We build wide-format printers and cutting plotters, and we need a brushless AC servo motor with its own cables for the carriage and media belts. It runs from our separate drive. We also send it out singly as a spare.

1. Rating: 200 W at 36 V. 0.64 N m continuous at 3000 rpm, 1.91 N m peak, 3500 rpm at most. The drive gives 7.6 A rms per phase continuously and 22 A in bursts.
2. Torque must be smooth, as ripple shows in the print.
3. Feedback: 1000 lines with index and commutation signals, all differential, on 5 V.
4. Mounting: 60 mm square face; pilot 50 mm (0/-0.03), 3 mm high; four M5 threads on a 70 mm circle; four M4 threads, 6 mm deep, on 38.5 mm. Face square to the shaft within 0.04 mm across the pilot.
5. Shaft: 11 mm (-0.01/-0.03), ending 30 mm from the face; pulley shoulder at 4 mm; key 4 x 4 x 22; M4 end thread, 10 mm deep.
6. Belt pull 245 N, 19 mm from the face, with 68 N axially either way, for 10,000 hours at 3000 rpm.
7. Room: 140 mm behind the face, including the bend of the leads. 50 mm from the axis on one side, 35 mm on the other three. At most 1.6 kg.
8. Air up to 40 °C, with paper dust and ink mist that must not reach the encoder. Unbroken duty.
9. Two leads, at least 120 mm each: power on a 2 x 2 latching plug at 4.5 mm pitch, with case earth; encoder on a 15-pin, three-row male D-sub. A tug must not reach the connections inside.
10. The encoder can be replaced without disturbing the winding.
11. Shaft and key arrive undamaged by parcel post.
12. 20,000 a year, at a middle price. The maker is a motor works with machining, presses, winding, welding and electronics assembly; it buys castings, forgings, extrusions, mouldings, gears, sintered parts and coatings.

# The design

**What the belt and the drive ask for**

0.64 N m at 3000 rpm is 0.64 × 314 = 201 W, so the motor drives the pulley directly and needs no gearing. The drive's current fixes the torque constant: 0.64 / 7.6 = 0.084 N m/A, and 1.91 / 22 = 0.087 N m/A. The peak is the harder of the two.

The belt pull acts 19 mm in front of the face. I put the front bearing's front face level with the mounting face and the rear bearing 85.5 mm behind it, centre to centre. The pull then overhangs the front bearing's centre by 23 mm. The front bearing carries 245 × 108.5 / 85.5 = 311 N and the rear one 66 N.

**Fitting everything into 140 mm**

From the front I stack a flange of 8.5 mm, a housing of 80, a rear shield of 7 and a cover of 28 over the encoder: 123.5 mm. Leads out of the back would be simplest. But a 6.4 mm lead bent at four times its diameter needs about 32 mm more, which makes 155 mm. So both leads leave forwards from a block on the side of the cover. The block stands 13 mm high, 43 mm from the axis.

Corner recesses run the length of the body and leave room behind the ears for the ends of the mounting screws.

**Winding and magnets**

I compare two windings for a twelve-slot stator. A four-pole winding whose coils span three slots has about 31 mm of wire across each end of a turn, so a turn is about 161 mm long with a 50 mm stack. A coil round a single tooth needs about 121 mm. The spanning winding links the whole pole and needs only 0.866 of the turns, yet it still loses 15% more heat in the same wire. Its four poles also carry twice the flux, about 0.64 mWb each. Half of that through the 3 mm of iron behind the slots is 2.1 T, which saturates it. So I take tooth coils and eight poles.

I estimate 0.32 mWb a pole with warm magnets. With 40 turns a phase the EMF at 1000 rpm is 4.44 × 66.7 Hz × 40 × 0.866 × 0.00032 = 3.3 V, or 0.094 N m/A. The skew between the magnets, described below, takes about 3% of that, so I count on 0.090. That gives 0.68 N m at 7.6 A and 1.98 N m at 22 A, a thin margin at the peak. At 3500 rpm the line EMF peaks near 27 V, which leaves the drive some of its 36 V for resistance and inductance.

Each phase is four coils of ten turns in 0.9 mm wire, about 5 m in all and 0.135 ohm cold. Copper loss is 3 × 7.6² × 0.135 = 23 W cold and about 31 W hot. A ring-shaped board on the coil ends makes the series links and the star point, so nobody has to splice wires by hand.

Twelve slots and eight poles cog 24 times a turn, every 15°. I split each pole into two magnets turned 7.5° apart, half that period, so the main cogging of one row opposes the other's. The rotor sheets come in two packs of fifty, keyed to the shaft by a tab that sits 3.75° off a pole. The rear pack goes on turned over, and one die makes both. At 3500 rpm a 3.8 g magnet pulls outward with only 6.5 N; epoxy and a 0.2 mm glass wrap hold it. The air gap over the wrap is 0.5 mm.

**Shaft and bearings**

The front bearing must pass over the 11 mm shaft end, so its bore is at least 12 mm. A thin 6801 (about 1.9 kN) lasts under 1,000 hours. A 6001 (about 5.1 kN) sees an equivalent load of about 365 N, counting 68 N of axial pull and the 40 N of the preload washer. That gives (5100 / 365)³ million turns, or 15,000 hours at 3000 rpm.

The 6001 is fixed by a shoulder and a ring on both flange and shaft. The rear 6000 slides in its seat against a wave washer, because the aluminium housing outgrows the steel shaft by 0.075 mm over 80 K. Its 26 mm outside passes the 30 mm stator bore, so the rotor goes in complete with both bearings.

The shaft is C45. Its most stressed section is the grinding relief at the front bearing's shoulder, 11.6 mm across: 66 N × 83 mm over 153 mm³ is 36 MPa, low even with a notch factor of three.

**Housing and ends**

The housing keeps one section over its whole length, so it is extruded 6063, then bored and tapped. As a die casting with 1° of draft it would lean 1.4 mm a side over 80 mm, against a wall of 4 mm. The stator is a shrink fit, 0.05 to 0.15 mm tight. At 190 °C the bore opens by 0.2 mm, so the stack drops in against a step.

Flange, shield, cover and outlet block all have pockets and odd outlines. At 20,000 a year I die cast them in A380. Only the spigots, bores and joint faces are turned, and those carry 0.4 mm of stock. The tie screws stand as a pinwheel at 32°, and the cover screws mirror them, so both sets fit in the shield.

**Keeping mist out and leads in**

O-rings of 1 mm cord close the housing at both ends and the cover. A gasket and a rubber grommet close the outlet. The shaft has no lip seal; the bearings' contact seals do that work. Inside the cover, the encoder's carrier has a dust wall round the disc and clears the hub by 0.5 mm.

Each sheath ends in a crimped ferrule behind the grommet. Its rim is 0.5 mm larger in radius than the arch in the block, so a tug ends there. Three FEP tails pass through a rubber bush in the shield to the winding, which keeps the lead's insulation out of the hot room. A latched connector in the cover joins tails and lead, and a fourth tail earths the shield.

**Building it and phasing the encoder**

1. The stator is bonded, insulated, needle-wound, soldered to its board and varnished. The hot housing goes on.
2. The rotor is built with the flange on its front bearing, guided in from the front and screwed down. The shield follows, with the tails fed through its bush.
3. Carrier, disc hub and encoder board go on. Current in two phases pulls the rotor to its zero. The hub's 8 mm hexagon stands 2.4 mm out of the board, so a box spanner turns the running encoder to its index while a key tightens the centre screw.
4. The leads are plugged in beside the open cover, on a loop of slack. Cover, gasket, grommet and block close it. Key, shaft cap and labels come last.

For service the outlet block comes off by two screws, so that the leads can slide in, and the cover by four. The encoder is then open with the winding still closed.

**Check against the brief**

- Torque and speed: 0.68 and 1.98 N m by estimate, which leaves 0.04 and 0.07 for iron loss and seal drag. Those have to be worked out; to be tested, the peak at high speed above all.
- Smoothness: to be tested.
- Feedback: the disc has 1000 lines, an index and three commutation tracks. A receiver on the board, 0.5 mm off the disc, turns them into six signals. One quad driver would leave two of these without a pair, so the board has two, on 5 V. Its copper and small parts aren't drawn; to be tested.
- Mounting and shaft sizes: met as drawn, with the pilot 49.97 to 50 mm and 3 high, M5 on 70, M4 6 deep on 38.5, the shaft 10.97 to 10.99 and ending at 30, its shoulder at 4, key 4 x 4 x 22 and end thread M4, 10 deep. Squareness: not assured as drawn. Play in the two spigots can shift the ends 0.05 mm against each other, and 0.05 / 85.5 × 50 already takes 0.03 of the 0.04 mm. The rear bearing's play in its seat adds 0.01 and leaves nothing for the faces, so the spigots must fit closer, or the face be turned true to the shaft in its bearings.
- Bearing life: met for fatigue by calculation, 15,000 hours against 10,000; the life of the warm grease has yet to be worked out. The retaining ring's groove has 0.1 mm of play. The warm aluminium flange loosens its grip on the bearing, and a rearward push beyond the washer's 40 N could then shift the shaft by that much. The 68 N asked for is beyond it, so a shim or a bevelled ring must take up the play.
- Room and mass: met, with 123.5 mm of 140, 43 mm of 50 if the leads are laid along the housing, 30.1 mm of 35 over the label, and 1.37 kg of 1.6.
- Unbroken duty at 40 °C: not shown. By air alone, 31 W over the body's 0.033 m² at about 10 W/m²K is 94 K, or 134 °C, so the buyer's mounting plate must draw heat off; how much has to be worked out. Given that, I estimate the power lead near 72 °C outside and 100 to 110 °C under the cover. Plain PVC is good for 70 °C and the common connector of this size for 105 °C. So both leads are cross-linked polyolefin, rated 125 °C like the connector, which leaves 125 - 110 = 15 K. A heat run on the first samples has to confirm that margin and show how warm the encoder gets. Its receiver, drivers and signal plug share the room under the cover, and common ones are good for only 85 °C, so their grade is still open. Bush, grommet and gasket are NBR, good for about 100 °C, and must become HNBR. The motor has no temperature sensor, so the drive must limit the current.
- Dust and mist: to be tested, as the shaft relies on its bearing seals.
- Leads: met, about 140 and 130 mm from block to plug against 120, with the plugs asked for. The pull on the ferrules is to be tested, and so is the earth path from the shield through the screws to the housing.
- Encoder service: met, though a new disc has to be phased again.
- Parcel post: the cap covers shaft and key; to be tested by a drop.
- Volume: the processes suit 20,000 a year. Price: not costed.

design.py (build123d, millimetres) builds the pieces and their assembly, and ends with product, the parts list, where each made piece names the folder of its shop programs. Its other words: bodies: what moves as one, the first standing still; joins: how the copies of a body hold; joints: a tree, each at 0 in the pose drawn; flexible: thin and springy; cables: drawn only; order: each copy with the way it comes from, and how far; show: about six seconds of the product at work; stands: false if it is held, hung or bolted down; mounted: what a wall, door or bench holds; part_of: the larger machine; in_place: wound, tied or threaded where it sits; yearly: how many are made in a year; spec: the ratings, loads, sizes and flows of such a product; drives: what moves each axis; tools: tool points with their payload; tolerances: datums, sizes and fits that matter, by piece. Part 1 of 2:

FILE: design.py
"""Brushless AC servo motor, 60 mm frame, 200 W, 36 V, with a 1000-line optical encoder.

Pieces are drawn with z along the shaft, toward its free end, and y toward the outlet block.
Stations (..._Z) are measured from the mounting face.
"""
from functools import cache
from math import cos, radians, sin, tan

from build123d import *


# Frame
FRAME = 60
RECESS, RECESS_R, EDGE_R = 10, 6, 1.5
FLANGE_T, HOUSING_L, SHIELD_T, COVER_L = 8.5, 80, 7, 28
SHIELD_Z = -FLANGE_T - HOUSING_L
COVER_Z = SHIELD_Z - SHIELD_T
DRAFT, CORE_DRAFT, CAST_R = 1, 2.5, 0.8  # die castings: draft outside and on cores, inside corners
STOCK = 0.4  # left on cast faces that are turned
LEAD_IN = 0.3
SLIP = 0.03  # play of the spigots, on the diameter
TIE_R, TIE_ANGLE = 31, 32  # the tie screws stand as a pinwheel, the cover screws as its mirror image
TIE_ANGLES = [TIE_ANGLE + 90 * k for k in range(4)]
COVER_ANGLES = [90 - a for a in TIE_ANGLES]
TIE_POCKET_W, TIE_POCKET_DEPTH, POCKET_R, TIE_SCREW_L, TIE_THREAD = 7.2, 3.4, 0.6, 12, 10
M3_CLEAR = 3.4
PITCH = {2.5: 0.45, 3: 0.5, 4: 0.7, 5: 0.8}

EAR_T, EAR_R = 5.5, 4
PILOT_D, PILOT_H, SHAFT_HOLE_D = 50, 3, 18
PILOT_LIMITS = [-0.015, 0.015]  # like all limits: under and over the size as drawn
MOUNT_PCD, FACE_PCD, FACE_THREAD = 70, 38.5, 6
DIAGONALS = [45 + 90 * k for k in range(4)]

# Housing
BAND_FROM, BAND_GROOVES, GROOVE_PITCH, GROOVE_W, GROOVE_DEPTH = 10, 7, 1, 0.8, 0.35
FRONT_BORE, STATOR_SEAT = 51, 52  # the step between them stops the stator
SPIGOT_L, SPIGOT_WALL = 3, 2.3
O_RING_CORD, GLAND_GAP, GLAND_L = 1, 0.78, 1.4

# Bearings, ISO 15: 6001-2RS fixed in the flange, 6000-2RS floating in the shield. Their contact seals close
# the shaft's way out and the encoder's room; their C3 clearance leaves play after the tight fits
FRONT_BEARING, REAR_BEARING = (12, 17.1, 28), (10, 15.1, 26)  # bore, inner ring, outside
BEARING_W, RACE_R, HUB_WALL = 8, 0.8, 3
JOURNAL_FIT, FRONT_SEAT_FIT, REAR_SEAT_FIT = 0.005, -0.016, 0.01  # on the diameter: k5, N7 and G7
FRONT_JOURNAL_LIMITS, REAR_JOURNAL_LIMITS = [-0.004, 0.004], [-0.004, 0.002]
FRONT_SEAT_LIMITS, REAR_SEAT_LIMITS = [-0.012, 0.009], [-0.003, 0.018]
RING_GROOVE_D, RING_GROOVE_W, RING_T = 29.4, 1.3, 1.2  # DIN 472 28 x 1.2
SNAP_GROOVE_D, SNAP_GROOVE_W, SNAP_T, SNAP_D = 11.4, 1.1, 1, 14  # flat snap ring for a 12 mm shaft
WAVE_GAP = 1.5

# Rear shield
PAD_H, WEB_T, REGISTER_D = 2.5, 3, 19
PAD_Z = COVER_Z - PAD_H
REAR_SEAT_Z = PAD_Z + WEB_T
REAR_BEARING_Z = REAR_SEAT_Z + WAVE_GAP
WIRE_WINDOW_Y, WIRE_WINDOW, PHASE_PITCH = 20.8, (8.4, 4), 2.3
PHASE_TAIL_D = 1.5  # FEP wire, 0.5 mm2, 200 C
BUSH_FLANGE_T, BUSH_SQUEEZE = 1, 0.15
EARTH_R, EARTH_ANGLE, BOSS_D, BOSS_H = 22, 54, 6, 7

# Rear cover and outlet block
BACK_R, BACK_RECESS_R, BACK_T = 5, 3.5, 2.2
PANEL_AF, PANEL_DEPTH = 32, 0.4
COVER_POCKET_W, COVER_POCKET_DEPTH, COVER_RIM_R, COVER_SCREW_L = 8.2, 8, 0.4, 25
COVER_ROOM_D, COVER_ROOM_DRAFT = 51.2, 1.5
BLOCK_W, BLOCK_L, BLOCK_H, BLOCK_TOP_W, BLOCK_FOOT = 34, 20, 13, 25, 3.4
BLOCK_Z, BLOCK_BEVEL, BLOCK_RIM_R = -106, 1.5, 0.6
BLOCK_SCREW_X, BLOCK_POCKET_R, BLOCK_SCREW_L = 12.5, 3.6, 8
BLOCK_SEAT_L = COVER_Z - BLOCK_Z + BLOCK_L / 2 + 0.5
BLOCK_THREAD, BLOCK_DRILLED = 5.4, 6.4  # blind, so that no water follows the screws in
GASKET_T, GASKET_RECESS, GASKET_DEPTH = 1, (27, BLOCK_L - 0.6), 0.8  # squeezed 20%, with the block on metal
GASKET_R = 2.8  # the recess's corners keep clear of the cover screw's pocket
BLOCK_WALL, BLOCK_ROOM_W, BLOCK_ROOM_H = 1.5, 22.4, 10.5
OUTLET_WINDOW, OUTLET_WINDOW_Z = (15.4, 13.5), -107.7
LEAD_X, LEAD_H, POWER_D, SIGNAL_D = 6.3, 4.5, 6.4, 5.6
LEADS = [(LEAD_X, POWER_D), (-LEAD_X, SIGNAL_D)]
GROMMET_T, GROMMET_COLLAR = 1.6, 0.6
FERRULE_L, FERRULE_T, FERRULE_RIM, FERRULE_BITE, SHEATH_PAST = 2.4, 0.3, 1.1, 0.3, 0.5
ROOF_SQUEEZE, COLLAR_SQUEEZE, SHEATH_SQUEEZE = 0.4, 0.15, 0.2
LABEL_T, LABEL_R = 0.1, 1
RATING_LABEL, RATING_LABEL_Z = (18, 40), -46
WARNING_LABEL, WARNING_LABEL_Z = (27, 16), -105

# Stator: 12 slots, tooth coils of 10 turns, four in series to a phase
SLOTS, SHEET_T, SHEETS = 12, 0.5, 100
STACK_L = SHEETS * SHEET_T
STACK_FRONT_Z = -20
STACK_REAR_Z = STACK_FRONT_Z - STACK_L
SHRINK_FIT = 0.08  # the housing goes on at 190 C, and is still tight at 100 C
STATOR_LIMITS = [-0.02, 0.06]  # the blank grows as its die wears
STATOR_D, STATOR_BORE, STATOR_NOTCH_D = STATOR_SEAT + SHRINK_FIT, 30, 2
TOOTH_W, SLOT_TOP, SLOT_BOTTOM, SLOT_R = 4, 15.9, 23, 0.4
NEEDLE_W, NEEDLE_PLAY = 1.8, 0.3  # the winder's needle passes the opening, and the lane between two finished coils
SLOT_OPENING = NEEDLE_W + 2 * NEEDLE_PLAY
HALF_SLOT = 180 / SLOTS
TOOTH_ANGLES = [360 / SLOTS * k for k in range(SLOTS)]
LINER_T, LINER_R = 0.2, 0.45
END_PLATE_T, END_WALL_H, END_WALL_T, END_WALL_R = 1, 7, 1.2, 23.4
WIRE_D, ENAMEL, WIRE_PITCH, CROSSOVER = 0.9, 0.02, 0.96, 1.2
LAYERS = [(16.6, 7, 1), (22, 3, -1)]  # radius of the first turn, turns, outward or inward
BOARD_T = 1.6
RING_BOARD_D, RING_BOARD_BORE, LEAD_HOLE_D = 51, 30, 1.2
RING_BOARD_Z = STACK_REAR_Z - END_WALL_H
PHASE_PAD_R, PHASE_ANGLES = 18.6, {"U": 60, "V": 90, "W": 120}

# Rotor: 8 poles, each of two magnets turned against each other to cancel cogging
POLES, POLE_SKEW = 8, 7.5
CORE_FLAT, CORE_BORE, NIB_H = 11.3, 14, 0.6
PACK_SHEETS = SHEETS // 2
TAB_W, TAB_TIP, TAB_WAY_W, TAB_WAY_FLOOR = 2.9, 6.2, 3, 6  # a tab in each sheet's bore, and its keyway in the shaft
MAGNET_W, MAGNET_T, MAGNET_CROWN_R, MAGNET_L = 8.4, 3, 5.5, 24.8
ROTOR_D, WRAP_T = 2 * (CORE_FLAT + MAGNET_T), 0.2
BALANCE_D, BALANCE_T = ROTOR_D - 0.04, 4

SHAFT_D, SHAFT_END_Z, SHOULDER_Z = 10.98, 30, 4
SHAFT_LIMITS = [-0.01, 0.01]
KEY_W, KEY_L, KEYWAY_W, KEYWAY_DEPTH, END_THREAD = 4, 22, 3.97, 2.5, 10  # keyway P9
KEY_ANGLE = 120
COLLAR_D, CORE_SEAT_D, NECK_D, TAIL_D, TAIL_Z, TAIL_THREAD = 16, 14.04, 13, 7.98, -105.5, 7
RELIEF_W, RELIEF_CUT = 1.5, 0.2  # grinding reliefs at the bearings' shoulders
CAP_D, CAP_WALL, CAP_L, CAP_R, CAP_GRIP = 15, 0.9, 27.4, 1.6, 0.15

# Encoder; heights are measured back from the shield's pad
DISC_D, DISC_BORE, DISC_T, DISC_H, TRACK_R = 33.2, 13, 1, 8.5, 14.5
HUB_D, HUB_FLANGE_D, HUB_BORE_L, HUB_WEB = 12, 19, 6, 2.5
HUB_HEX_AF, HUB_NECK_D, HUB_NECK_L, HUB_HEAD_BORE = 8, 9, 5.5, 6.2  # for an 8 mm box spanner
CARRIER_D, CARRIER_T, CARRIER_WALL, CARRIER_WALL_H = 38, 1.8, 1.4, 10.5
POST_R, POST_D, POST_H, POST_ANGLES = 19.5, 5, 11.5, [30, 150, 270]
CARRIER_SCREW_R, CARRIER_ANGLES, EAR_W, CARRIER_SCREW_L = 21.8, [120, 300], 6.6, 8
LIMITER_D, LIMITER_BORE, LIMITER_H, LIMITER_FIT = 4, 2.7, 3, 0.06  # brass sleeves, which take the screws' preload
PIN_R, PIN_D, PIN_PLAY, PIN_ANGLES = 19, 2, 0.05, [200, 0]  # the pins that locate the board; the first is next to the receiver
LAMP_D, LAMP_RIM_D, LAMP_H = 4.7, 5.4, 2.6
ENCODER_BOARD_D, ENCODER_BOARD_BORE, BOARD_SCREW_HOLE, BOARD_NOTCH_D = 44, 10, 2.5, 7
ENCODER_BOARD_Z = PAD_Z - POST_H
LAMP_PAD_R, LAMP_PAD_PITCH = 20.3, 2.54
CARRIER_WASHER_T, EARTH_WASHER_T = 0.5, 1
SOCKET_W, SOCKET_L, SOCKET_H, SOCKET_Y = 20.5, 4.2, 3.4, 11.5
RECEIVER, DRIVER = (5, 5, 1.5), (5, 6.4, 1.2)  # length, width, height
DRIVER_X, DRIVER_Y = 5.5, -11  # clear of the box spanner

# Connector between the motor's tails and the power lead: one row of four at 3 mm pitch, in a cradle in the cover's back
LINK_PITCH, LINK_Y = 3, -12.5
LINK_PLUG, LINK_SOCKET, LINK_ENTRY = (14, 12.6, 4.2), (17, 14.4, 5.6), 7  # length, width, thickness
LINK_L = LINK_PLUG[0] + LINK_SOCKET[0] - LINK_ENTRY
LINK_Z = COVER_Z - COVER_L + BACK_T + LINK_SOCKET[2] / 2
CRADLE_L, CRADLE_T, CRADLE_H = 10, 1.8, 2.5

# Plugs: EL 2 x 2 at 4.5 pitch; D-sub shell size E, 15 pins in three rows, jack screws 25 apart
PLUG_W, PLUG_L, PLUG_PITCH, CORE_D = 10, 22, 4.5, 1.8
HOOD_W, HOOD_T, HOOD_L, HOOD_HEAD_W, HOOD_HEAD_L = 21, 12.5, 30, 34, 5.5
JACK_X, HOOD_SCREW_X, HOOD_SCREW_Z = 12.5, 8, -17.5
SLEEVE_THICK_L, SLEEVE_THIN_L = 20, 18

UP = (Align.CENTER, Align.CENTER, Align.MIN)
DOWN = (Align.CENTER, Align.CENTER, Align.MAX)


def polar(r, angle):
    return r * cos(radians(angle)), r * sin(radians(angle))


def run(depth, angle):
    """How far a drafted wall leans over that depth."""
    return abs(depth) * tan(radians(angle))


def rounded_polygon(corners):
    """corners: (x, y), or (x, y, radius)"""
    with BuildSketch() as sketch:
        Polygon(*[c[:2] for c in corners], align=None)
        for x, y, *radius in corners:
            if any(radius):
                fillet(sketch.vertices().sort_by_distance((x, y, 0))[0], *radius)
    return sketch.sketch


def section(*corners):
    """Half a section, as (radius, z), to revolve about z."""
    return Plane.XZ * rounded_polygon(corners)


def drill_depth(d, thread):
    return thread + 3 * PITCH[d]


def tapped_hole(d, thread, blind=True, drilled=None):
    """A countersunk ISO metric tapped hole, going down from each active location."""
    Cylinder(d / 2, thread, align=DOWN, mode=Mode.SUBTRACT)
    Cone(d / 2, d / 2 + 0.2, 0.2, align=DOWN, mode=Mode.SUBTRACT)
    if blind:
        Cylinder((d - PITCH[d]) / 2, drilled or drill_depth(d, thread), align=DOWN, mode=Mode.SUBTRACT)


def facing_back(x, y, z):
    return Location((x, y, z), (180, 0, 0))


def frame_outline(z, arm=FRAME):
    """Two crossed bars whose inside corners are the frame's recesses."""
    waist = FRAME - 2 * RECESS
    with BuildSketch(Plane.XY.offset(z)) as sketch:
        Rectangle(arm, waist)
        Rectangle(waist, arm)
        corners = sketch.vertices().sort_by_distance((0, 0, 0))
        fillet(corners[:4], RECESS_R)
        if arm == FRAME:
            fillet(sketch.vertices().sort_by_distance((0, 0, 0))[-8:], EDGE_R)
    return sketch.sketch


def screw_pockets(z, depth, angle, width, corner=False):
    """Four cored pockets round screw heads, open to the nearest side, or to the recess as well."""
    x, y = polar(TIE_R, angle)
    reach = 8
    with BuildPart() as pockets:
        with BuildSketch(Plane.XY.offset(z)):
            with PolarLocations(0, 4):
                with Locations((x - width / 2, y - width / 2)):
                    size = (width + reach * (corner or x > y), width + reach * (corner or y > x))
                    RectangleRounded(*size, width / 2 - 0.2, align=Align.MIN)
        extrude(amount=depth, taper=CORE_DRAFT + 1)
        fillet(pockets.edges().group_by(Axis.Z)[-1 if depth > 0 else 0], POCKET_R)
    return pockets.part


def bore_mouth(bore, z, way):
    """The counterbore for an O-ring at the mouth of a spigot's seat; way is the direction into the metal."""
    r = bore / 2 + GLAND_GAP
    return [(r + LEAD_IN, z), (r, z + way * LEAD_IN), (r, z + way * GLAND_L), (bore / 2, z + way * GLAND_L)]


def spigot(bore, z, length):
    """From the root of a spigot to its chamfered end."""
    r, lead = (bore - SLIP) / 2, LEAD_IN * (1 if length > 0 else -1)
    return [(r, z), (r, z + length - lead), (r - LEAD_IN, z + length)]


# ---------------------------------------------------------------- frame

def housing_profile():
    """The extruded section: two ribbed bands on each side next to the outlet."""
    middles = [side * (BAND_FROM + (k + 0.5) * GROOVE_PITCH) for side in (1, -1) for k in range(BAND_GROOVES)]
    with BuildSketch() as sketch:
        add(frame_outline(0))
        with PolarLocations(FRAME / 2, 2):
            with Locations([(0, y) for y in middles]):
                Polygon((0, -GROOVE_W / 2), (0, GROOVE_W / 2), (-GROOVE_DEPTH, 0), align=None, mode=Mode.SUBTRACT)
    return sketch.sketch


HOUSING_STEP = STACK_FRONT_Z - SHIELD_Z
HOUSING_BORE = [*bore_mouth(STATOR_SEAT, 0, 1), (STATOR_SEAT / 2, HOUSING_STEP), (FRONT_BORE / 2, HOUSING_STEP),
                *bore_mouth(FRONT_BORE, HOUSING_L, -1)[::-1]]


def make_housing():
    with BuildPart() as housing:
        extrude(housing_profile(), amount=HOUSING_L, dir=(0, 0, 1))
        revolve(section((0, 0), *HOUSING_BORE, (0, HOUSING_L)), Axis.Z, mode=Mode.SUBTRACT)
        with Locations([(*polar(TIE_R, a), HOUSING_L) for a in TIE_ANGLES]):
            tapped_hole(3, TIE_THREAD)
        with Locations([facing_back(*polar(TIE_R, a), 0) for a in TIE_ANGLES]):
            tapped_hole(3, TIE_THREAD)
    return housing.part


FLANGE_END = -FLANGE_T - SPIGOT_L
FRONT_SEAT_R, RELIEF_R, RELIEF_DEPTH = (FRONT_BEARING[2] + FRONT_SEAT_FIT) / 2, 12, 0.5
FLANGE_FRONT = [(FRAME, 0), *spigot(PILOT_D + 0.015, 0, PILOT_H), (SHAFT_HOLE_D / 2 + LEAD_IN, PILOT_H), (SHAFT_HOLE_D / 2, PILOT_H - LEAD_IN)]
FLANGE_BORE = [(FRONT_SEAT_R + 0.5, FLANGE_END), (FRONT_SEAT_R, FLANGE_END + 0.5), (FRONT_SEAT_R, 0), (RELIEF_R, 0),
               (RELIEF_R, RELIEF_DEPTH), (SHAFT_HOLE_D / 2, RELIEF_DEPTH)]
FLANGE_BACK = [(FRAME, -FLANGE_T), *spigot(FRONT_BORE, -FLANGE_T, -SPIGOT_L)]


def ear_blends():
    """The coves between the ears' backs and the walls of the recesses."""
    with BuildPart() as blends:
        with Locations((0, 0, -EAR_T)):
            Box(2 * FRAME, 2 * FRAME, 1, align=UP)
        extrude(frame_outline(-EAR_T, 1.5 * FRAME), amount=2 * CAST_R, dir=(0, 0, -1), taper=DRAFT)
        fillet([e for e in blends.edges().filter_by_position(Axis.Z, -EAR_T - 0.01, -EAR_T + 0.01) if e.center().length < FRAME], CAST_R)
        with BuildSketch(Plane.XY.offset(-EAR_T)):
            Rectangle(FRAME - 0.2, FRAME - 0.2)
        extrude(amount=-CAST_R, taper=45, mode=Mode.INTERSECT)
    return blends.part


@cache
def flange_casting():
    """The flange as it leaves the die, parted behind the ears."""
    top, back, end = PILOT_H + STOCK, -FLANGE_T - STOCK, FLANGE_END - STOCK
    pilot, outer, seat, hole = PILOT_D / 2 + STOCK, FRONT_BORE / 2 + STOCK, FRONT_SEAT_R - STOCK, SHAFT_HOLE_D / 2 - STOCK
    with BuildPart() as casting:
        with BuildSketch(Plane.XY.offset(-EAR_T)):
            RectangleRounded(FRAME, FRAME, EAR_R)
        extrude(amount=EAR_T + STOCK, taper=DRAFT)
        extrude(frame_outline(-EAR_T), amount=FLANGE_T - EAR_T + STOCK, dir=(0, 0, -1), taper=DRAFT)
        add(ear_blends())
        revolve(section((0, end), (outer - 0.1, end), (outer + 0.1, back, CAST_R), (outer + 2, back), (outer + 2, STOCK),
                        (pilot + 0.1, STOCK, CAST_R), (pilot - 0.1, top), (0, top)), Axis.Z)
        # Cored bearing seat and shaft hole
        revolve(section((0, end), (seat + 0.15, end), (seat - 0.3, -STOCK, CAST_R), (hole + 0.1, -STOCK), (hole - 0.1, top), (0, top)), Axis.Z, mode=Mode.SUBTRACT)
        # Four pockets between hub and rim; the spokes take the M4 holes
        with BuildSketch(Plane.XY.offset(end)) as pockets:
            Circle(FRONT_BORE / 2 - SPIGOT_WALL)
            Circle(FRONT_SEAT_R + HUB_WALL, mode=Mode.SUBTRACT)
            Rectangle(FRAME, 7, rotation=45, mode=Mode.SUBTRACT)
            Rectangle(FRAME, 7, rotation=-45, mode=Mode.SUBTRACT)
            fillet(pockets.vertices(), 2)
        extrude(amount=-end, taper=CORE_DRAFT, mode=Mode.SUBTRACT)
        fillet([e for e in casting.edges().filter_by_position(Axis.Z, -0.01, 0.01) if e.center().length < pilot - 1], 1)
        # Pockets for the heads of the tie screws
        add(screw_pockets(STOCK, -TIE_POCKET_DEPTH - STOCK, TIE_ANGLE, TIE_POCKET_W), mode=Mode.SUBTRACT)
    return casting.part


def make_front_flange():
    with BuildPart() as flange:
        add(flange_casting())
        revolve(section((0, 2 * PILOT_H), (FRAME, 2 * PILOT_H), *FLANGE_FRONT, *FLANGE_BORE[::-1], *FLANGE_BACK[::-1],
                        (FRAME, 2 * FLANGE_END), (0, 2 * FLANGE_END)), Axis.Z, mode=Mode.SUBTRACT)
        with Locations((0, 0, -BEARING_W)):
            Cylinder(RING_GROOVE_D / 2, RING_GROOVE_W, align=DOWN, mode=Mode.SUBTRACT)
        with Locations([polar(MOUNT_PCD / 2, a) for a in DIAGONALS]):
            tapped_hole(5, EAR_T, blind=False)
        with Locations([(*polar(FACE_PCD / 2, a), PILOT_H) for a in DIAGONALS]):
            tapped_hole(4, FACE_THREAD)
        with Locations([polar(TIE_R, a) for a in TIE_ANGLES]):
            Hole(M3_CLEAR / 2)
    return flange.part


SHIELD_PAD, SHIELD_FLOOR, REAR_SEAT_R = PAD_Z - SHIELD_Z, REAR_SEAT_Z - SHIELD_Z, (REAR_BEARING[2] + REAR_SEAT_FIT) / 2
SHIELD_FRONT = [(FRAME, 0), *spigot(STATOR_SEAT, 0, SPIGOT_L)]
SHIELD_BORE = [(REAR_SEAT_R + 0.5, SPIGOT_L), (REAR_SEAT_R, SPIGOT_L - 0.5), (REAR_SEAT_R, SHIELD_FLOOR), (REGISTER_D / 2, SHIELD_FLOOR)]
SHIELD_BACK = [(FRAME, -SHIELD_T), *spigot(STATOR_SEAT, -SHIELD_T, -PAD_H), (REGISTER_D / 2 + LEAD_IN, SHIELD_PAD), (REGISTER_D / 2, SHIELD_PAD + LEAD_IN)]
CARRIER_SCREWS = [polar(CARRIER_SCREW_R, a) for a in CARRIER_ANGLES]
EARTH_SCREW = polar(EARTH_R, EARTH_ANGLE)


def wire_window(depth, more=0):
    """The tapered window for the phase wires, with z = 0 at the floor of the shield's trough."""
    with BuildPart() as window:
        with BuildSketch(Plane.XY.offset(BUSH_FLANGE_T)):
            RectangleRounded(*[size + 2 * more for size in WIRE_WINDOW], 1.8 + more)
        extrude(amount=-depth - BUSH_FLANGE_T, taper=CORE_DRAFT + 2)
    return window.part


def make_wire_bush():
    """Keeps the phase tails apart and off the window's edges, and dust from the encoder."""
    with BuildPart() as bush:
        add(wire_window(WEB_T, BUSH_SQUEEZE))
        with BuildSketch():
            with Locations((0, -1.1)):
                RectangleRounded(WIRE_WINDOW[0] + 1.6, WIRE_WINDOW[1], 1.2)
        extrude(amount=BUSH_FLANGE_T)
        with BuildSketch(Plane.XY.offset(-WEB_T)):  # lip behind the web
            RectangleRounded(WIRE_WINDOW[0] + 0.3, WIRE_WINDOW[1] - 0.6, 1.1)
        extrude(amount=-BUSH_FLANGE_T, taper=12)
        with BuildSketch():
            with GridLocations(PHASE_PITCH, 0, 3, 1):
                Circle(PHASE_TAIL_D / 2)
        extrude(amount=2 * WEB_T, both=True, mode=Mode.SUBTRACT)
    return bush.part


@cache
def shield_casting():
    """The rear shield as it leaves the die, parted at the face toward the housing."""
    top, back, pad = SPIGOT_L + STOCK, -SHIELD_T - STOCK, SHIELD_PAD - STOCK
    outer, seat, hole = STATOR_SEAT / 2 + STOCK, REAR_BEARING[2] / 2 - STOCK, REGISTER_D / 2 - STOCK
    rim, hub, lean = STATOR_SEAT / 2 - SPIGOT_WALL, REAR_BEARING[2] / 2 + HUB_WALL - 0.4, run(top - SHIELD_FLOOR, CORE_DRAFT)
    with BuildPart() as casting:
        extrude(frame_outline(STOCK), amount=SHIELD_T + 2 * STOCK, dir=(0, 0, -1), taper=DRAFT)
        revolve(section((0, pad), (outer - 0.1, pad), (outer + 0.1, back, CAST_R), (outer + 1, back), (outer + 1, STOCK),
                        (outer + 0.1, STOCK, CAST_R), (outer - 0.1, top), (0, top)), Axis.Z)
        # Cored bearing seat, and the trough between hub and rim
        floor = SHIELD_FLOOR + STOCK
        revolve(section((0, top), (seat + 0.15, top), (seat - 0.3, floor, CAST_R), (hole + 0.1, floor), (hole - 0.1, pad), (0, pad)), Axis.Z, mode=Mode.SUBTRACT)
        revolve(section((hub, top), (hub + lean, SHIELD_FLOOR, 1), (rim - lean, SHIELD_FLOOR, 1), (rim, top)), Axis.Z, mode=Mode.SUBTRACT)
        # Bosses for the carrier's screws and the earth screw
        with Locations([(x, y, SHIELD_FLOOR - 1) for x, y in [*CARRIER_SCREWS, EARTH_SCREW]]):
            Cone(BOSS_D / 2 + 0.3, BOSS_D / 2, BOSS_H - WEB_T + 1, align=UP)
        # Window for the phase wires
        with Locations((0, WIRE_WINDOW_Y, SHIELD_FLOOR)):
            add(wire_window(WEB_T + STOCK), mode=Mode.SUBTRACT)
        # Notches for the heads of the tie screws
        add(screw_pockets(back, TIE_POCKET_DEPTH + STOCK, TIE_ANGLE, TIE_POCKET_W, corner=True), mode=Mode.SUBTRACT)
    return casting.part


def make_rear_shield():
    with BuildPart() as shield:
        add(shield_casting())
        revolve(section((0, 2 * SPIGOT_L), (FRAME, 2 * SPIGOT_L), *SHIELD_FRONT, *SHIELD_BORE, *SHIELD_BACK[::-1],
                        (FRAME, 2 * SHIELD_PAD), (0, 2 * SHIELD_PAD)), Axis.Z, mode=Mode.SUBTRACT)
        with Locations([polar(TIE_R, a) for a in TIE_ANGLES]):
            Hole(M3_CLEAR / 2)
        with Locations([facing_back(*polar(TIE_R, a), -SHIELD_T) for a in COVER_ANGLES]):
            tapped_hole(3, SHIELD_T, blind=False)
        with Locations([facing_back(x, y, SHIELD_PAD) for x, y in CARRIER_SCREWS]):
            tapped_hole(2.5, BOSS_H, blind=False)
        with Locations(facing_back(*EARTH_SCREW, SHIELD_PAD)):
            tapped_hole(3, BOSS_H, blind=False)
    return shield.part


COVER_SEAT_L = PAD_H + 0.3
COVER_BORE = [*bore_mouth(STATOR_SEAT, 0, -1), (STATOR_SEAT / 2, -COVER_SEAT_L)]
BLOCK_SCREWS = [(side * BLOCK_SCREW_X, FRAME / 2, BLOCK_Z - COVER_Z) for side in (1, -1)]


def gasket_plan(inset):
    """Runs round the block's room, and leaves metal round both screws."""
    with BuildSketch() as plan:
        RectangleRounded(*[size - 2 * inset for size in GASKET_RECESS], GASKET_R - inset)
        with GridLocations(2 * BLOCK_SCREW_X, 0, 2, 1):
            Circle(2.7 + inset, mode=Mode.SUBTRACT)
        fillet(plan.vertices().sort_by_distance((0, 0, 0))[:4], 0.8)
    return plan.sketch


def cover_window():
    """What the side core forms: the gasket's recess, and the window for the leads' cores."""
    seat = Plane((0, FRAME / 2, BLOCK_Z - COVER_Z), x_dir=(1, 0, 0), z_dir=(0, -1, 0))
    with BuildPart() as window:
        extrude(seat * gasket_plan(0), amount=GASKET_DEPTH, taper=2 * CORE_DRAFT)
        with BuildSketch(seat):
            with Locations((0, OUTLET_WINDOW_Z - BLOCK_Z)):
                RectangleRounded(*OUTLET_WINDOW, 2)
        extrude(amount=7, taper=CORE_DRAFT + 1)
    return window.part


def cover_room():
    """What the main core forms."""
    depth = COVER_L - BACK_T + STOCK
    with BuildPart() as room:
        with Locations((0, 0, STOCK)):
            Cone(COVER_ROOM_D / 2 - run(depth, COVER_ROOM_DRAFT), COVER_ROOM_D / 2, depth, align=DOWN)
        fillet(room.edges().sort_by(Axis.Z)[0], 1.5)
        # Two ribs make the cradle of the phase socket
        with BuildSketch(Plane.XY.offset(STOCK - depth)):
            with Locations((LINK_L / 2 - LINK_SOCKET[0] / 2 - 2, LINK_Y)):
                with GridLocations(0, LINK_SOCKET[1] + CRADLE_T + 0.2, 1, 2):
                    SlotOverall(CRADLE_L, CRADLE_T)
        extrude(amount=CRADLE_H, taper=3 * CORE_DRAFT, mode=Mode.SUBTRACT)
    return room.part


@cache
def cover_outside():
    """The cover's outside as cast, parted at its rim."""
    with BuildPart() as cover:
        extrude(frame_outline(STOCK, 1.5 * FRAME), amount=COVER_L + STOCK, dir=(0, 0, -1), taper=DRAFT)
        fillet(cover.edges().group_by(Axis.Z)[0], BACK_RECESS_R)
        with BuildPart(mode=Mode.INTERSECT) as square:
            with BuildSketch(Plane.XY.offset(STOCK)):
                Rectangle(FRAME, FRAME)
            extrude(amount=-COVER_L - STOCK, taper=DRAFT)
            fillet(square.edges().group_by(Axis.Z)[0], BACK_R)
        fillet([e for e in cover.edges() if e.bounding_box().size.Z > COVER_L / 2 and max(abs(e.center().X), abs(e.center().Y)) > FRAME / 2 - 1], EDGE_R)
        # Level seat for the outlet block
        with BuildSketch(Plane((0, FRAME / 2, STOCK), x_dir=(1, 0, 0), z_dir=(0, -1, 0))):
            Rectangle(BLOCK_W, BLOCK_SEAT_L + STOCK, align=(Align.CENTER, Align.MAX))
        extrude(amount=1)
        # Eight-sided panel in the back
        with BuildSketch(Plane.XY.offset(-COVER_L)) as panel:
            RegularPolygon(PANEL_AF / 2 + PANEL_DEPTH / 2, 8, major_radius=False, rotation=22.5)
            fillet(panel.vertices(), 1)
        extrude(amount=PANEL_DEPTH, taper=30, mode=Mode.SUBTRACT)
        # Notches for the heads of the cover screws
        add(screw_pockets(-COVER_L, COVER_POCKET_DEPTH, COVER_ANGLES[0], COVER_POCKET_W, corner=True), mode=Mode.SUBTRACT)
        fillet(cover.edges(Select.NEW), COVER_RIM_R)
    return cover.part


def make_rear_cover():
    with BuildPart() as cover:
        add(cover_outside())
        add([cover_room(), cover_window()], mode=Mode.SUBTRACT)
        revolve(section((0, 1), (FRAME, 1), (FRAME, 0), *COVER_BORE, (0, -COVER_SEAT_L)), Axis.Z, mode=Mode.SUBTRACT)
        with Locations([polar(TIE_R, a) for a in COVER_ANGLES]):
            Hole(M3_CLEAR / 2)
        with Locations([Location(p, (-90, 0, 0)) for p in BLOCK_SCREWS]):
            tapped_hole(3, BLOCK_THREAD, drilled=BLOCK_DRILLED)
    return cover.part


# The outlet block and its gasket stand on z = 0, with y toward the cover's back.

def make_outlet_gasket():
    with BuildPart() as gasket:
        with BuildSketch():
            add(gasket_plan(0.2))
            with Locations((0, BLOCK_Z - OUTLET_WINDOW_Z)):
                RectangleRounded(*OUTLET_WINDOW, 2, mode=Mode.SUBTRACT)
        extrude(amount=GASKET_T)
    return gasket.part


def lead_notches(more=0):
    """An arch over each lead, flared toward the cover."""
    with BuildSketch() as notches:
        for x, d in LEADS:
            r = d / 2 + GROMMET_COLLAR + more
            with Locations((x, LEAD_H)):
                Circle(r)
                Polygon((-r - 0.3, -LEAD_H), (r + 0.3, -LEAD_H), (r, 0), (-r, 0), align=None)
    return notches.sketch


def block_room():
    """What the block's core forms: a notch for each lead, and the room for the cores."""
    with BuildPart() as room:
        with BuildSketch() as plan:
            Rectangle(BLOCK_ROOM_W, BLOCK_L - 2 * BLOCK_WALL)
            with GridLocations(2 * BLOCK_SCREW_X, 0, 2, 1):
                Circle(BLOCK_POCKET_R + 1, mode=Mode.SUBTRACT)
            fillet(plan.vertices(), 1.1)
        extrude(amount=BLOCK_ROOM_H, taper=CORE_DRAFT)
        fillet(room.edges().group_by(Axis.Z)[-1], 0.6)
        with BuildSketch(Plane.XZ.offset(BLOCK_L / 2 - 2 * BLOCK_WALL)):
            add(lead_notches())
        extrude(amount=3 * BLOCK_WALL)
    return room.part


@cache
def block_outside():
    foot, top = BLOCK_W / 2 - 0.15, BLOCK_TOP_W / 2
    base = top + (foot - top) * BLOCK_H / (BLOCK_H - BLOCK_FOOT)
    with BuildPart() as block:
        with BuildSketch(Plane.XZ) as end:
            Polygon((-base, 0), (base, 0), (top, BLOCK_H), (-top, BLOCK_H), align=None)
            fillet(end.vertices().group_by(Axis.Y)[-1], 2.5)
        extrude(amount=BLOCK_L / 2, both=True)
        with BuildSketch():
            Rectangle(2 * BLOCK_W, BLOCK_L)
        extrude(amount=BLOCK_H + 1, taper=1.5 * DRAFT, mode=Mode.INTERSECT)
        # Bevels round the front and the back, which run out on the upright feet
        chamfer([e for e in block.edges() if abs(e.center().Y) > BLOCK_L / 2 - 1 and e.center().Z > 0.1], BLOCK_BEVEL)
        with BuildSketch():
            Rectangle(BLOCK_W, 2 * BLOCK_L)
        extrude(amount=BLOCK_H + 1, taper=CORE_DRAFT, mode=Mode.INTERSECT)
        # Pockets for the screw heads
        depth = BLOCK_H - BLOCK_FOOT
        with BuildSketch(Plane.XY.offset(BLOCK_H)):
            with GridLocations(2 * BLOCK_SCREW_X + 10, 0, 2, 1):
                SlotCenterToCenter(10, 2 * (BLOCK_POCKET_R + run(depth, CORE_DRAFT)))
        extrude(amount=-depth, taper=CORE_DRAFT, mode=Mode.SUBTRACT)
        rims = [e for e in block.edges(Select.NEW) if e.center().Z > BLOCK_FOOT + 0.1]
        fillet(rims, BLOCK_RIM_R)
    return block.part


def block_pins():
    """The core pins of the two screw holes."""
    with BuildPart() as pins:
        with GridLocations(2 * BLOCK_SCREW_X, 0, 2, 1):
            Cone(M3_CLEAR / 2 + 0.25, M3_CLEAR / 2 - 0.05, BLOCK_FOOT, align=UP)
    return pins.part


def make_outlet_block():
    with BuildPart() as block:
        add(block_outside())
        add([block_room(), block_pins()], mode=Mode.SUBTRACT)
    return block.part


def make_lead_grommet():
    """Stands on the gasket. Its collars, on +z, seal in the block's notches; its plate lies between the ferrules and the block's wall"""
    with BuildPart() as grommet:
        with BuildSketch() as plate:
            Rectangle(BLOCK_ROOM_W - 0.8, BLOCK_ROOM_H + ROOF_SQUEEZE, align=(Align.CENTER, Align.MIN))
            fillet(plate.vertices().group_by(Axis.Y)[-1], 2)
        extrude(amount=-GROMMET_T)
        with BuildSketch():
            add(lead_notches(COLLAR_SQUEEZE))
        extrude(amount=BLOCK_WALL - 0.1)
        for x, d in LEADS:
            with Locations((x, LEAD_H)):
                Hole(d / 2 - SHEATH_SQUEEZE)
    return grommet.part


def lead_ferrule(d):
    """Crimped onto the end of a sheath. Its rim, at z = 0, is wider than the block's notch and takes the lead's pull"""
    r, waist = d / 2, d / 2 - FERRULE_BITE
    inside = [(r, 0), (r, -2 * FERRULE_T), (waist, -1), (waist, 0.4 - FERRULE_L), (r, -FERRULE_L)]
    outside = [(radius + FERRULE_T, z) for radius, z in inside[:0:-1]]
    with BuildPart() as ferrule:
        revolve(section(*inside, *outside, (r + FERRULE_T, -FERRULE_T), (r + FERRULE_RIM, -FERRULE_T), (r + FERRULE_RIM, 0)), Axis.Z)
    return ferrule.part


def label(size):
    with BuildPart() as film:
        with BuildSketch():
            RectangleRounded(*size, LABEL_R)
        extrude(amount=LABEL_T)
    return film.part


def make_rating_label():
    return label(RATING_LABEL)


def make_warning_label():
    return label(WARNING_LABEL)


# ---------------------------------------------------------------- stator

def slot_half_width(s):
    """Half a slot's width between two parallel-sided teeth, s from the axis."""
    return s * tan(radians(HALF_SLOT)) - TOOTH_W / 2 / cos(radians(HALF_SLOT))


def slot_corners():
    """One slot, lying along x, from inside the bore: (x, y, corner radius)."""
    half = [(STATOR_BORE / 2 - 1, SLOT_OPENING / 2, 0), (SLOT_TOP, SLOT_OPENING / 2, 0.25),
            (SLOT_TOP, slot_half_width(SLOT_TOP), SLOT_R), (SLOT_BOTTOM, slot_half_width(SLOT_BOTTOM), SLOT_R)]
    return [(x, -y, r) for x, y, r in half] + half[::-1]


def slotted_ring(outside, bore):
    slot = rounded_polygon(slot_corners())
    with BuildSketch() as sketch:
        Circle(outside / 2)
        Circle(bore / 2, mode=Mode.SUBTRACT)
        with PolarLocations(0, SLOTS, HALF_SLOT):
            add(slot, mode=Mode.SUBTRACT)
    return sketch.sketch


STATOR_NOTCH = polar(STATOR_D / 2, PHASE_ANGLES["U"])


def make_stator_lamination():
    """The notch behind the first tooth of phase U clocks the sheets as they are stacked, wound and shrunk in."""
    with BuildPart() as sheet:
        extrude(slotted_ring(STATOR_D, STATOR_BORE), amount=SHEET_T)
        with Locations(STATOR_NOTCH):
            Hole(STATOR_NOTCH_D / 2)
    return sheet.part


LINER_L, LINER_EDGE = STACK_L + 2 * END_PLATE_T, SLOT_OPENING / 2


def make_slot_liner():
    """Lines a slot up to its opening, and clocks the end insulators with its ends."""
    top, bottom = slot_half_width(SLOT_TOP), slot_half_width(SLOT_BOTTOM)
    with BuildPart() as liner:
        with BuildSketch():
            with BuildLine():
                FilletPolyline((SLOT_TOP, -LINER_EDGE), (SLOT_TOP, -top), (SLOT_BOTTOM, -bottom), (SLOT_BOTTOM, bottom), (SLOT_TOP, top),
                               (SLOT_TOP, LINER_EDGE), radius=LINER_R)
                offset(amount=LINER_T, side=Side.LEFT)
            make_face()
        extrude(amount=LINER_L / 2, both=True)
    return liner.part


def make_end_insulator():
    """Covers one end of the stack: a saddle on each tooth, between walls that keep the turns in place."""
    inner, lean = STATOR_BORE / 2 + 0.15, 0.06
    with BuildPart() as insulator:
        extrude(slotted_ring(FRONT_BORE - 1, 2 * inner), amount=END_PLATE_T)
        revolve(section((END_WALL_R, END_PLATE_T), (END_WALL_R + END_WALL_T, END_PLATE_T),
                        (END_WALL_R + END_WALL_T - lean, END_WALL_H), (END_WALL_R + lean, END_WALL_H)), Axis.Z)
        with BuildPart(mode=Mode.PRIVATE) as tooth:
            with BuildSketch(Plane.YZ.offset(inner + 0.5)):
                with Locations((0, END_PLATE_T)):
                    Ellipse(TOOTH_W / 2 - 0.1, TOOTH_W / 2 + LINER_T)
                    Rectangle(TOOTH_W, TOOTH_W, align=(Align.CENTER, Align.MAX), mode=Mode.SUBTRACT)
            extrude(amount=END_WALL_R - inner - 0.2)
            with BuildSketch(Plane.XY.offset(END_PLATE_T)):
                with Locations((inner + 0.02, 0)):
                    Rectangle(0.95, TOOTH_W - 0.2, align=(Align.MIN, Align.CENTER))
            extrude(amount=END_WALL_H - END_PLATE_T - 1, taper=0.6)
        with PolarLocations(0, SLOTS):
            add(tooth.part)
    return insulator.part


def coil_sides():
    """Where each straight side of a coil lies (radial, across the tooth), in the order of winding."""
    sides = []
    for layer, (first, turns, way) in enumerate(LAYERS):
        across = TOOTH_W / 2 + LINER_T + WIRE_D / 2 + ENAMEL + layer * WIRE_PITCH
        for turn in range(turns):
            radial = first + way * turn * WIRE_PITCH
            sides += [(radial, across), (radial, -across)]
    return sides


def coil_ends():
    """The z at which each side begins and ends; both leads reach through the connection board."""
    head, lead = STACK_L / 2 + END_PLATE_T, -(STACK_L / 2 + END_WALL_H + BOARD_T + 0.8)
    ends = [lead, *[head * (-1) ** k for k in range(len(coil_sides()) - 1)], lead]
    climb = 2 * LAYERS[0][1]
    ends[climb] -= WIRE_PITCH  # the turn that climbs to the second layer passes over the first
    for k in range(climb + 2, len(ends) - 1, 2):
        ends[k] -= CROSSOVER  # and the turns after it pass over that one
    return ends


def make_coil():
    sides, ends = coil_sides(), coil_ends()
    with BuildPart() as coil:
        with BuildLine() as wire:
            for k, side in enumerate(sides):
                straight = Line((*side, ends[k]), (*side, ends[k + 1]))
                if k + 1 < len(sides):
                    a, b = straight @ 1, Vector(*sides[k + 1], ends[k + 1])
                    ThreePointArc(a, (a + b) / 2 + (straight % 1) * (b - a).length / 2, b)
        with BuildSketch(Plane.XY.offset(ends[0])):
            with Locations(sides[0]):
                Circle(WIRE_D / 2 + ENAMEL)
        sweep(path=wire.wire())
    return coil.part


def coil_leads(angle):
    """Where the start and the finish of the coil on that tooth meet the connection board."""
    return [tuple(Vector(side).rotate(Axis.Z, angle))[:2] for side in (coil_sides()[0], coil_sides()[-1])]


def make_connection_board():
    """Links the coils in series and in star, and takes the three phase tails."""
    with BuildPart() as board:
        with BuildSketch():
            Circle(RING_BOARD_D / 2)
            Circle(RING_BOARD_BORE / 2, mode=Mode.SUBTRACT)
            with Locations([p for a in TOOTH_ANGLES for p in coil_leads(a)] + [polar(PHASE_PAD_R, a) for a in PHASE_ANGLES.values()]):
                Circle(LEAD_HOLE_D / 2, mode=Mode.SUBTRACT)
        extrude(amount=BOARD_T)
    return board.part


# ---------------------------------------------------------------- rotor

COLLAR_Z = STACK_FRONT_Z + BALANCE_T
NECK_Z = STACK_REAR_Z - BALANCE_T - 1
TAIL_ROOT_Z = REAR_BEARING_Z - 1
FRONT_JOURNAL, REAR_JOURNAL = FRONT_BEARING[0] + JOURNAL_FIT, REAR_BEARING[0] + JOURNAL_FIT
# Diameter and rear end of each step, from the free end back
SHAFT_STEPS = [(SHAFT_D, SHOULDER_Z), (FRONT_JOURNAL, -BEARING_W), (COLLAR_D, COLLAR_Z), (CORE_SEAT_D, NECK_Z),
               (NECK_D, REAR_BEARING_Z + BEARING_W), (REAR_JOURNAL, TAIL_ROOT_Z), (TAIL_D, TAIL_Z)]

RELIEFS = [(FRONT_BEARING[0], -BEARING_W), (REAR_BEARING[0], REAR_BEARING_Z + BEARING_W - RELIEF_W)]


def shaft_outline(more=None):
    """(radius, z) from the free end back, with a lead-in on each step; more: grinding stock by diameter."""
    points, start, more = [], SHAFT_END_Z, more or {}
    for k, (d, end) in enumerate(SHAFT_STEPS):
        r, lead = d / 2 + more.get(d, 0), 0.5 if k == 0 else LEAD_IN
        points += [(r - lead, start), (r, start - lead)] if d <= COLLAR_D and start >= -BEARING_W else [(r, start)]
        points += [(r, end + lead), (r - lead, end)] if end <= COLLAR_Z else [(r, end)]
        start = end
    return points


def key_plan(width, overrun=0):
    with BuildSketch(Plane.YZ.offset(KEYWAY_FLOOR)) as plan:
        with Locations((0, SHAFT_END_Z - KEY_L + KEY_W / 2)):
            Circle(width / 2)
            Rectangle(width, KEY_L - KEY_W / 2 + overrun, align=(Align.CENTER, Align.MIN))
    return plan.sketch


KEYWAY_FLOOR = 11 / 2 - KEYWAY_DEPTH


def make_shaft():
    """The journals and the free end are ground. The knurled seat of laminations and balance rings is drawn plain"""
    with BuildPart() as shaft:
        revolve(section((0, SHAFT_END_Z), *shaft_outline(), (0, TAIL_Z)), Axis.Z)
        for d, z in RELIEFS:
            revolve(section((d / 2 - RELIEF_CUT, z), (d, z), (d, z + RELIEF_W), (d / 2 - RELIEF_CUT, z + RELIEF_W)), Axis.Z, mode=Mode.SUBTRACT)
        # Groove for the snap ring
        revolve(section((SNAP_GROOVE_D / 2, 0), (SNAP_D, 0), (SNAP_D, SNAP_GROOVE_W), (SNAP_GROOVE_D / 2, SNAP_GROOVE_W)), Axis.Z, mode=Mode.SUBTRACT)
        extrude(key_plan(KEYWAY_W, 1), amount=KEY_W, mode=Mode.SUBTRACT)
        # Keyway for the laminations' tabs, open to the rear
        with BuildSketch(Plane.YZ.offset(TAB_WAY_FLOOR)):
            with Locations((0, STACK_FRONT_Z)):
                Circle(TAB_WAY_W / 2)
                Rectangle(TAB_WAY_W, STACK_FRONT_Z - REAR_BEARING_Z, align=(Align.CENTER, Align.MAX))
        extrude(amount=TAB_WAY_W, mode=Mode.SUBTRACT)
        with Locations((0, 0, SHAFT_END_Z)):
            tapped_hole(4, END_THREAD)
        with Locations(facing_back(0, 0, TAIL_Z)):
            tapped_hole(3, TAIL_THREAD)
    return shaft.part


def make_key():
    with BuildPart() as key:
        extrude(key_plan(KEY_W), amount=KEY_W)
        chamfer(key.faces().sort_by(Axis.X)[-1].edges(), 0.2)
    return key.part


def rotor_corners():
    """Eight flats for the magnets, half the skew off the tab, with a nib between each two: (x, y, corner radius)."""
    seat = MAGNET_W / 2 + 0.05
    pole = [(CORE_FLAT + NIB_H, -seat - 0.05, 0.25), (CORE_FLAT, -seat, 0), (CORE_FLAT, seat, 0), (CORE_FLAT + NIB_H, seat + 0.05, 0.25)]
    return [(*tuple(Vector(x, y).rotate(Axis.Z, 360 / POLES * k + POLE_SKEW / 2))[:2], r) for k in range(POLES) for x, y, r in pole]


def make_rotor_lamination():
    """Fifty are bonded into a pack on a keyed mandrel. The rear pack goes on turned over, which gives the skew."""
    outline = rounded_polygon(rotor_corners())
    with BuildPart() as sheet:
        extrude(outline, amount=SHEET_T)
        with BuildSketch() as bore:
            Circle(CORE_BORE / 2)
            with Locations((TAB_TIP, 0)):
                Rectangle(CORE_BORE, TAB_W, align=(Align.MIN, Align.CENTER), mode=Mode.SUBTRACT)
            fillet(bore.vertices().filter_by_position(Axis.X, TAB_TIP - 0.01, TAB_TIP + 0.01), SHEET_T / 2)
        extrude(amount=SHEET_T, mode=Mode.SUBTRACT)
    return sheet.part


def make_magnet():
    """Loaf-shaped, a third as thick at its edges, for a sinusoidal back EMF."""
    with BuildPart() as magnet:
        with BuildSketch():
            with Locations((CORE_FLAT + MAGNET_T - MAGNET_CROWN_R, 0)):
                Circle(MAGNET_CROWN_R)
            with Locations((CORE_FLAT, 0)):
                Rectangle(2 * MAGNET_T, MAGNET_W, align=(Align.MIN, Align.CENTER), mode=Mode.INTERSECT)
        extrude(amount=MAGNET_L)
    return magnet.part


def make_balance_ring():
    """Closes the stack and is drilled away to balance the rotor."""
    with BuildPart() as ring:
        with BuildSketch(Plane.XZ) as half:
            with Locations((CORE_BORE / 2, 0)):
                Rectangle((BALANCE_D - CORE_BORE) / 2, BALANCE_T, align=Align.MIN)
            chamfer(half.vertices(), LEAD_IN)
        revolve(axis=Axis.Z)
    return ring.part

def tube(outside, bore, length):
    with BuildPart() as piece:
        Cylinder(outside / 2, length, align=UP)
        Hole(bore / 2)
    return piece.part


def make_magnet_wrap():
    return tube(ROTOR_D + 2 * WRAP_T, ROTOR_D, STACK_L + 2 * BALANCE_T - 2)


def cap_body(inset):
    """A round cup with a raised channel over the key."""
    length, r = CAP_L - inset, CAP_D / 2 + 0.2 - inset
    with BuildPart() as body:
        Cone(r, r - run(length, 0.5), length, align=UP)
        fillet(body.edges().group_by(Axis.Z)[-1], CAP_R - inset)
        with BuildPart() as channel:
            with BuildSketch():
                RectangleRounded(KEYWAY_FLOOR + KEY_W + 0.35 + CAP_WALL - inset, KEY_W + 0.6 + 2 * (CAP_WALL - inset), CAP_WALL + 0.7 - inset, align=(Align.MIN, Align.CENTER))
            extrude(amount=length - 0.1, taper=0.5)
            fillet(channel.edges().group_by(Axis.Z)[-1], CAP_WALL + 0.3 - inset)
    return body.part


def cap_room():
    """Five ribs grip the shaft, and the thin wall springs out between them."""
    with BuildPart() as room:
        add(cap_body(CAP_WALL))
        with BuildPart(mode=Mode.PRIVATE) as rib:
            with BuildSketch(Plane((SHAFT_D / 2 - CAP_GRIP + run(CAP_L / 2, 0.5), 0, 0), x_dir=(0, 1, 0), z_dir=(1, 0, run(1, 0.5)))):
                Polygon((-0.25, -0.1), (0.25, -0.1), (0.5, CAP_L), (-0.5, CAP_L), align=None)
            extrude(amount=2 * CAP_WALL)
        with PolarLocations(0, 5, 60, 300):
            add(rib.part, mode=Mode.SUBTRACT)
        Cone(FRONT_BEARING[0] / 2 + 0.1, SHAFT_D / 2 - 0.3, 1.5, align=UP)  # lead-in
    return room.part


def make_shaft_cap():
    with BuildPart() as cap:
        add(cap_body(0))
        add(cap_room(), mode=Mode.SUBTRACT)
    return cap.part


# ---------------------------------------------------------------- encoder
# These pieces are drawn with z toward the cover's back.

DISC_SEAT = DISC_H - (PAD_Z - TAIL_Z) + HUB_BORE_L
HUB_SHOULDER = HUB_BORE_L + HUB_WEB
HUB_L, HUB_SPIGOT_R = HUB_SHOULDER + HUB_NECK_L, DISC_BORE / 2 - 0.03
HUB_HEX_Z = HUB_SHOULDER + 0.5
HUB_OUTSIDE = [(HUB_D / 2 - LEAD_IN, 0), (HUB_D / 2, LEAD_IN), (HUB_D / 2, DISC_SEAT - 1.5), (HUB_FLANGE_D / 2, DISC_SEAT - 1.5),
               (HUB_FLANGE_D / 2, DISC_SEAT), (HUB_SPIGOT_R, DISC_SEAT), (HUB_SPIGOT_R, HUB_SHOULDER - LEAD_IN), (HUB_SPIGOT_R - LEAD_IN, HUB_SHOULDER),
               (HUB_NECK_D / 2, HUB_SHOULDER), (HUB_NECK_D / 2, HUB_L - LEAD_IN), (HUB_NECK_D / 2 - LEAD_IN, HUB_L)]
HUB_INSIDE = [(4 + LEAD_IN, 0), (4, LEAD_IN), (4, HUB_BORE_L), (M3_CLEAR / 2, HUB_BORE_L), (M3_CLEAR / 2, HUB_SHOULDER),
              (HUB_HEAD_BORE / 2, HUB_SHOULDER), (HUB_HEAD_BORE / 2, HUB_L)]


def make_encoder_hub():
    """Its hexagon stands through the board. With the encoder running, a box spanner turns the disc to any angle
    on the shaft and holds it there, while a key through the spanner tightens the screw."""
    with BuildPart() as hub:
        revolve(section(*HUB_OUTSIDE, *HUB_INSIDE[::-1]), Axis.Z)
        with BuildSketch(Plane.XY.offset(HUB_HEX_Z)):
            Circle(HUB_NECK_D)
            RegularPolygon(HUB_HEX_AF / 2, 6, major_radius=False, mode=Mode.SUBTRACT)
        extrude(amount=HUB_NECK_L, mode=Mode.SUBTRACT)
    return hub.part


def make_code_disc():
    """The play in its bore lets the track be centred on the hub, under a microscope, before the adhesive sets."""
    return tube(DISC_D, DISC_BORE, DISC_T)


def turned_over(angle):
    """The same place, seen in a piece that is turned over about y."""
    return 180 - angle


POSTS = [polar(POST_R, turned_over(a)) for a in POST_ANGLES]
PINS = [polar(PIN_R, turned_over(a)) for a in PIN_ANGLES]
EARS = [polar(CARRIER_SCREW_R, turned_over(a)) for a in CARRIER_ANGLES]
CARRIER_BORE, CARRIER_SPIGOT, CARRIER_THROAT = 15, 1.5, HUB_D + 0.8  # the throat and the hub's flange keep grease mist from the disc


def carrier_hollows():
    """What is cored from below: the lamp's well, the tunnel for its wires, and the feet of the posts."""
    with BuildPart() as hollows:
        with Locations((TRACK_R, 0)):
            Cone(LAMP_RIM_D / 2 + 0.15, LAMP_RIM_D / 2 + 0.1, LAMP_H + 0.3, align=UP)
            Box(CARRIER_D / 2 - TRACK_R + 1, LAMP_PAD_PITCH + 1.2, CARRIER_T - 0.1, align=(Align.MIN, Align.CENTER, Align.MIN))
        with Locations(POSTS):
            Cone(1.3, 1.2, POST_H - 7.2, align=UP)
    return hollows.part


def make_encoder_carrier():
    """A dust wall round the disc, three posts and two pins for the board, a well for the lamp, and two ears with brass sleeves."""
    r, register, lean = CARRIER_D / 2, REGISTER_D / 2 - 0.1, 0.12
    with BuildPart() as carrier:
        revolve(section((CARRIER_THROAT / 2, 0), (CARRIER_BORE / 2, 0), (CARRIER_BORE / 2 + lean, -CARRIER_SPIGOT), (register - LEAD_IN, -CARRIER_SPIGOT),
                        (register, LEAD_IN - CARRIER_SPIGOT), (register, 0), (r, 0), (r - lean, CARRIER_WALL_H), (r - CARRIER_WALL + lean, CARRIER_WALL_H),
                        (r - CARRIER_WALL, CARRIER_T, 0.6), (CARRIER_THROAT / 2 + lean, CARRIER_T)), Axis.Z)
        # Three crush ribs centre the spigot in the shield's register without play
        with PolarLocations(REGISTER_D / 2 - 0.56, 3, 60):
            Cone(0.45, 0.6, CARRIER_SPIGOT - LEAD_IN, align=DOWN)
        with BuildSketch():
            for a in CARRIER_ANGLES:
                with Locations(Rot(0, 0, turned_over(a)) * Pos(r - 1, 0)):
                    Rectangle(CARRIER_SCREW_R - r + 1, EAR_W - 0.4, align=(Align.MIN, Align.CENTER))
        extrude(amount=CARRIER_T)
        with Locations(EARS):
            Cone(EAR_W / 2, EAR_W / 2 - lean, LIMITER_H, align=UP)
            Cylinder((LIMITER_D - LIMITER_FIT) / 2, LIMITER_H, align=UP, mode=Mode.SUBTRACT)
        with Locations(PINS):
            Cone(PIN_D / 2 + 0.6, PIN_D / 2 + 0.6 - lean, CARRIER_WALL_H, align=UP)
            Cylinder(PIN_D / 2, POST_H + BOARD_T + LEAD_IN, align=UP)
        chamfer(carrier.edges().group_by(Axis.Z)[-1], LEAD_IN)
        with Locations(POSTS):
            Cone(POST_D / 2, POST_D / 2 - lean, POST_H, align=UP)
        with Locations([(x, y, POST_H) for x, y in POSTS]):
            Cone(0.82, 0.92, 6, align=DOWN, mode=Mode.SUBTRACT)
        with Locations((TRACK_R, 0)):
            Cone(LAMP_RIM_D / 2 + 1.3, LAMP_RIM_D / 2 + 1.3 - lean, LAMP_H + 4, align=UP)
            Cylinder(LAMP_D / 2 + 0.05, LAMP_H + 4, align=UP, mode=Mode.SUBTRACT)
        add(carrier_hollows(), mode=Mode.SUBTRACT)
    return carrier.part


LAMP_PADS = [(LAMP_PAD_R, side * LAMP_PAD_PITCH / 2) for side in (1, -1)]
NOTCHES = [polar(ENCODER_BOARD_D / 2, turned_over(a)) for a in CARRIER_ANGLES]
PIN_SLOT_L = PIN_D + 0.6


def make_encoder_board():
    with BuildPart() as board:
        with BuildSketch():
            Circle(ENCODER_BOARD_D / 2)
            Circle(ENCODER_BOARD_BORE / 2, mode=Mode.SUBTRACT)
            with Locations(POSTS):
                Circle(BOARD_SCREW_HOLE / 2, mode=Mode.SUBTRACT)
            with Locations(PINS[0]):
                Circle((PIN_D + PIN_PLAY) / 2, mode=Mode.SUBTRACT)
            with Locations(PINS[1]):
                SlotOverall(PIN_SLOT_L, PIN_D + PIN_PLAY, mode=Mode.SUBTRACT)
            with Locations(NOTCHES):
                Circle(BOARD_NOTCH_D / 2, mode=Mode.SUBTRACT)  # lets a driver reach the carrier's screws
        extrude(amount=BOARD_T)
    return board.part


def make_lamp():
    """TO-46 can with a lens."""
    with BuildPart() as lamp:
        Cylinder(LAMP_RIM_D / 2, 0.3, align=UP)
        Cylinder(LAMP_D / 2, 4.9, align=UP)
        fillet(lamp.edges().group_by(Axis.Z)[-1], 1.8)
        with GridLocations(0, LAMP_PAD_PITCH, 1, 2):
            Cylinder(0.22, 0.4, align=DOWN)
    return lamp.part


def chip(size):
    """The receiver or a line driver, standing on the encoder board."""
    with BuildPart() as package:
        Box(*size, align=UP)
    return package.part


def make_signal_socket():
    with BuildPart() as socket:
        Box(SOCKET_W, SOCKET_L, SOCKET_H, align=UP)
        with Locations((0, 0.8, 0.4)):
            Box(SOCKET_W - 1.2, SOCKET_L, SOCKET_H - 0.8, align=UP, mode=Mode.SUBTRACT)
        with Locations((0, 0.8, SOCKET_H - 0.5)):
            Box(SOCKET_W - 6, SOCKET_L, 1, align=UP, mode=Mode.SUBTRACT)  # keyway
    return socket.part


def make_signal_plug():
    with BuildPart() as plug:
        with Locations((0, 0.8, 0.4)):
            Box(SOCKET_W - 1.2, SOCKET_L, SOCKET_H - 0.8, align=UP)
        with Locations((0, 0.8, SOCKET_H - 0.5)):
            Box(SOCKET_W - 6.2, SOCKET_L, 0.5, align=UP)  # key
    return plug.part


LUG_T, LUG_REACH, LUG_H, LUG_TURN = 0.6, 7.5, 5, -24


def make_earth_lug():
    with BuildPart() as lug:
        with BuildSketch():
            Circle(2.75)
            Rectangle(LUG_REACH, 2.6, align=(Align.MIN, Align.CENTER))
            Circle(1.6, mode=Mode.SUBTRACT)
        extrude(amount=LUG_T)
        with Locations((LUG_REACH, 0)):
            Cylinder(1.4, LUG_H, align=UP)
        with Locations((LUG_REACH, 0, LUG_H)):
            Cylinder(CORE_D / 2, LUG_H - 1.5, align=DOWN, mode=Mode.SUBTRACT)
    return lug.part
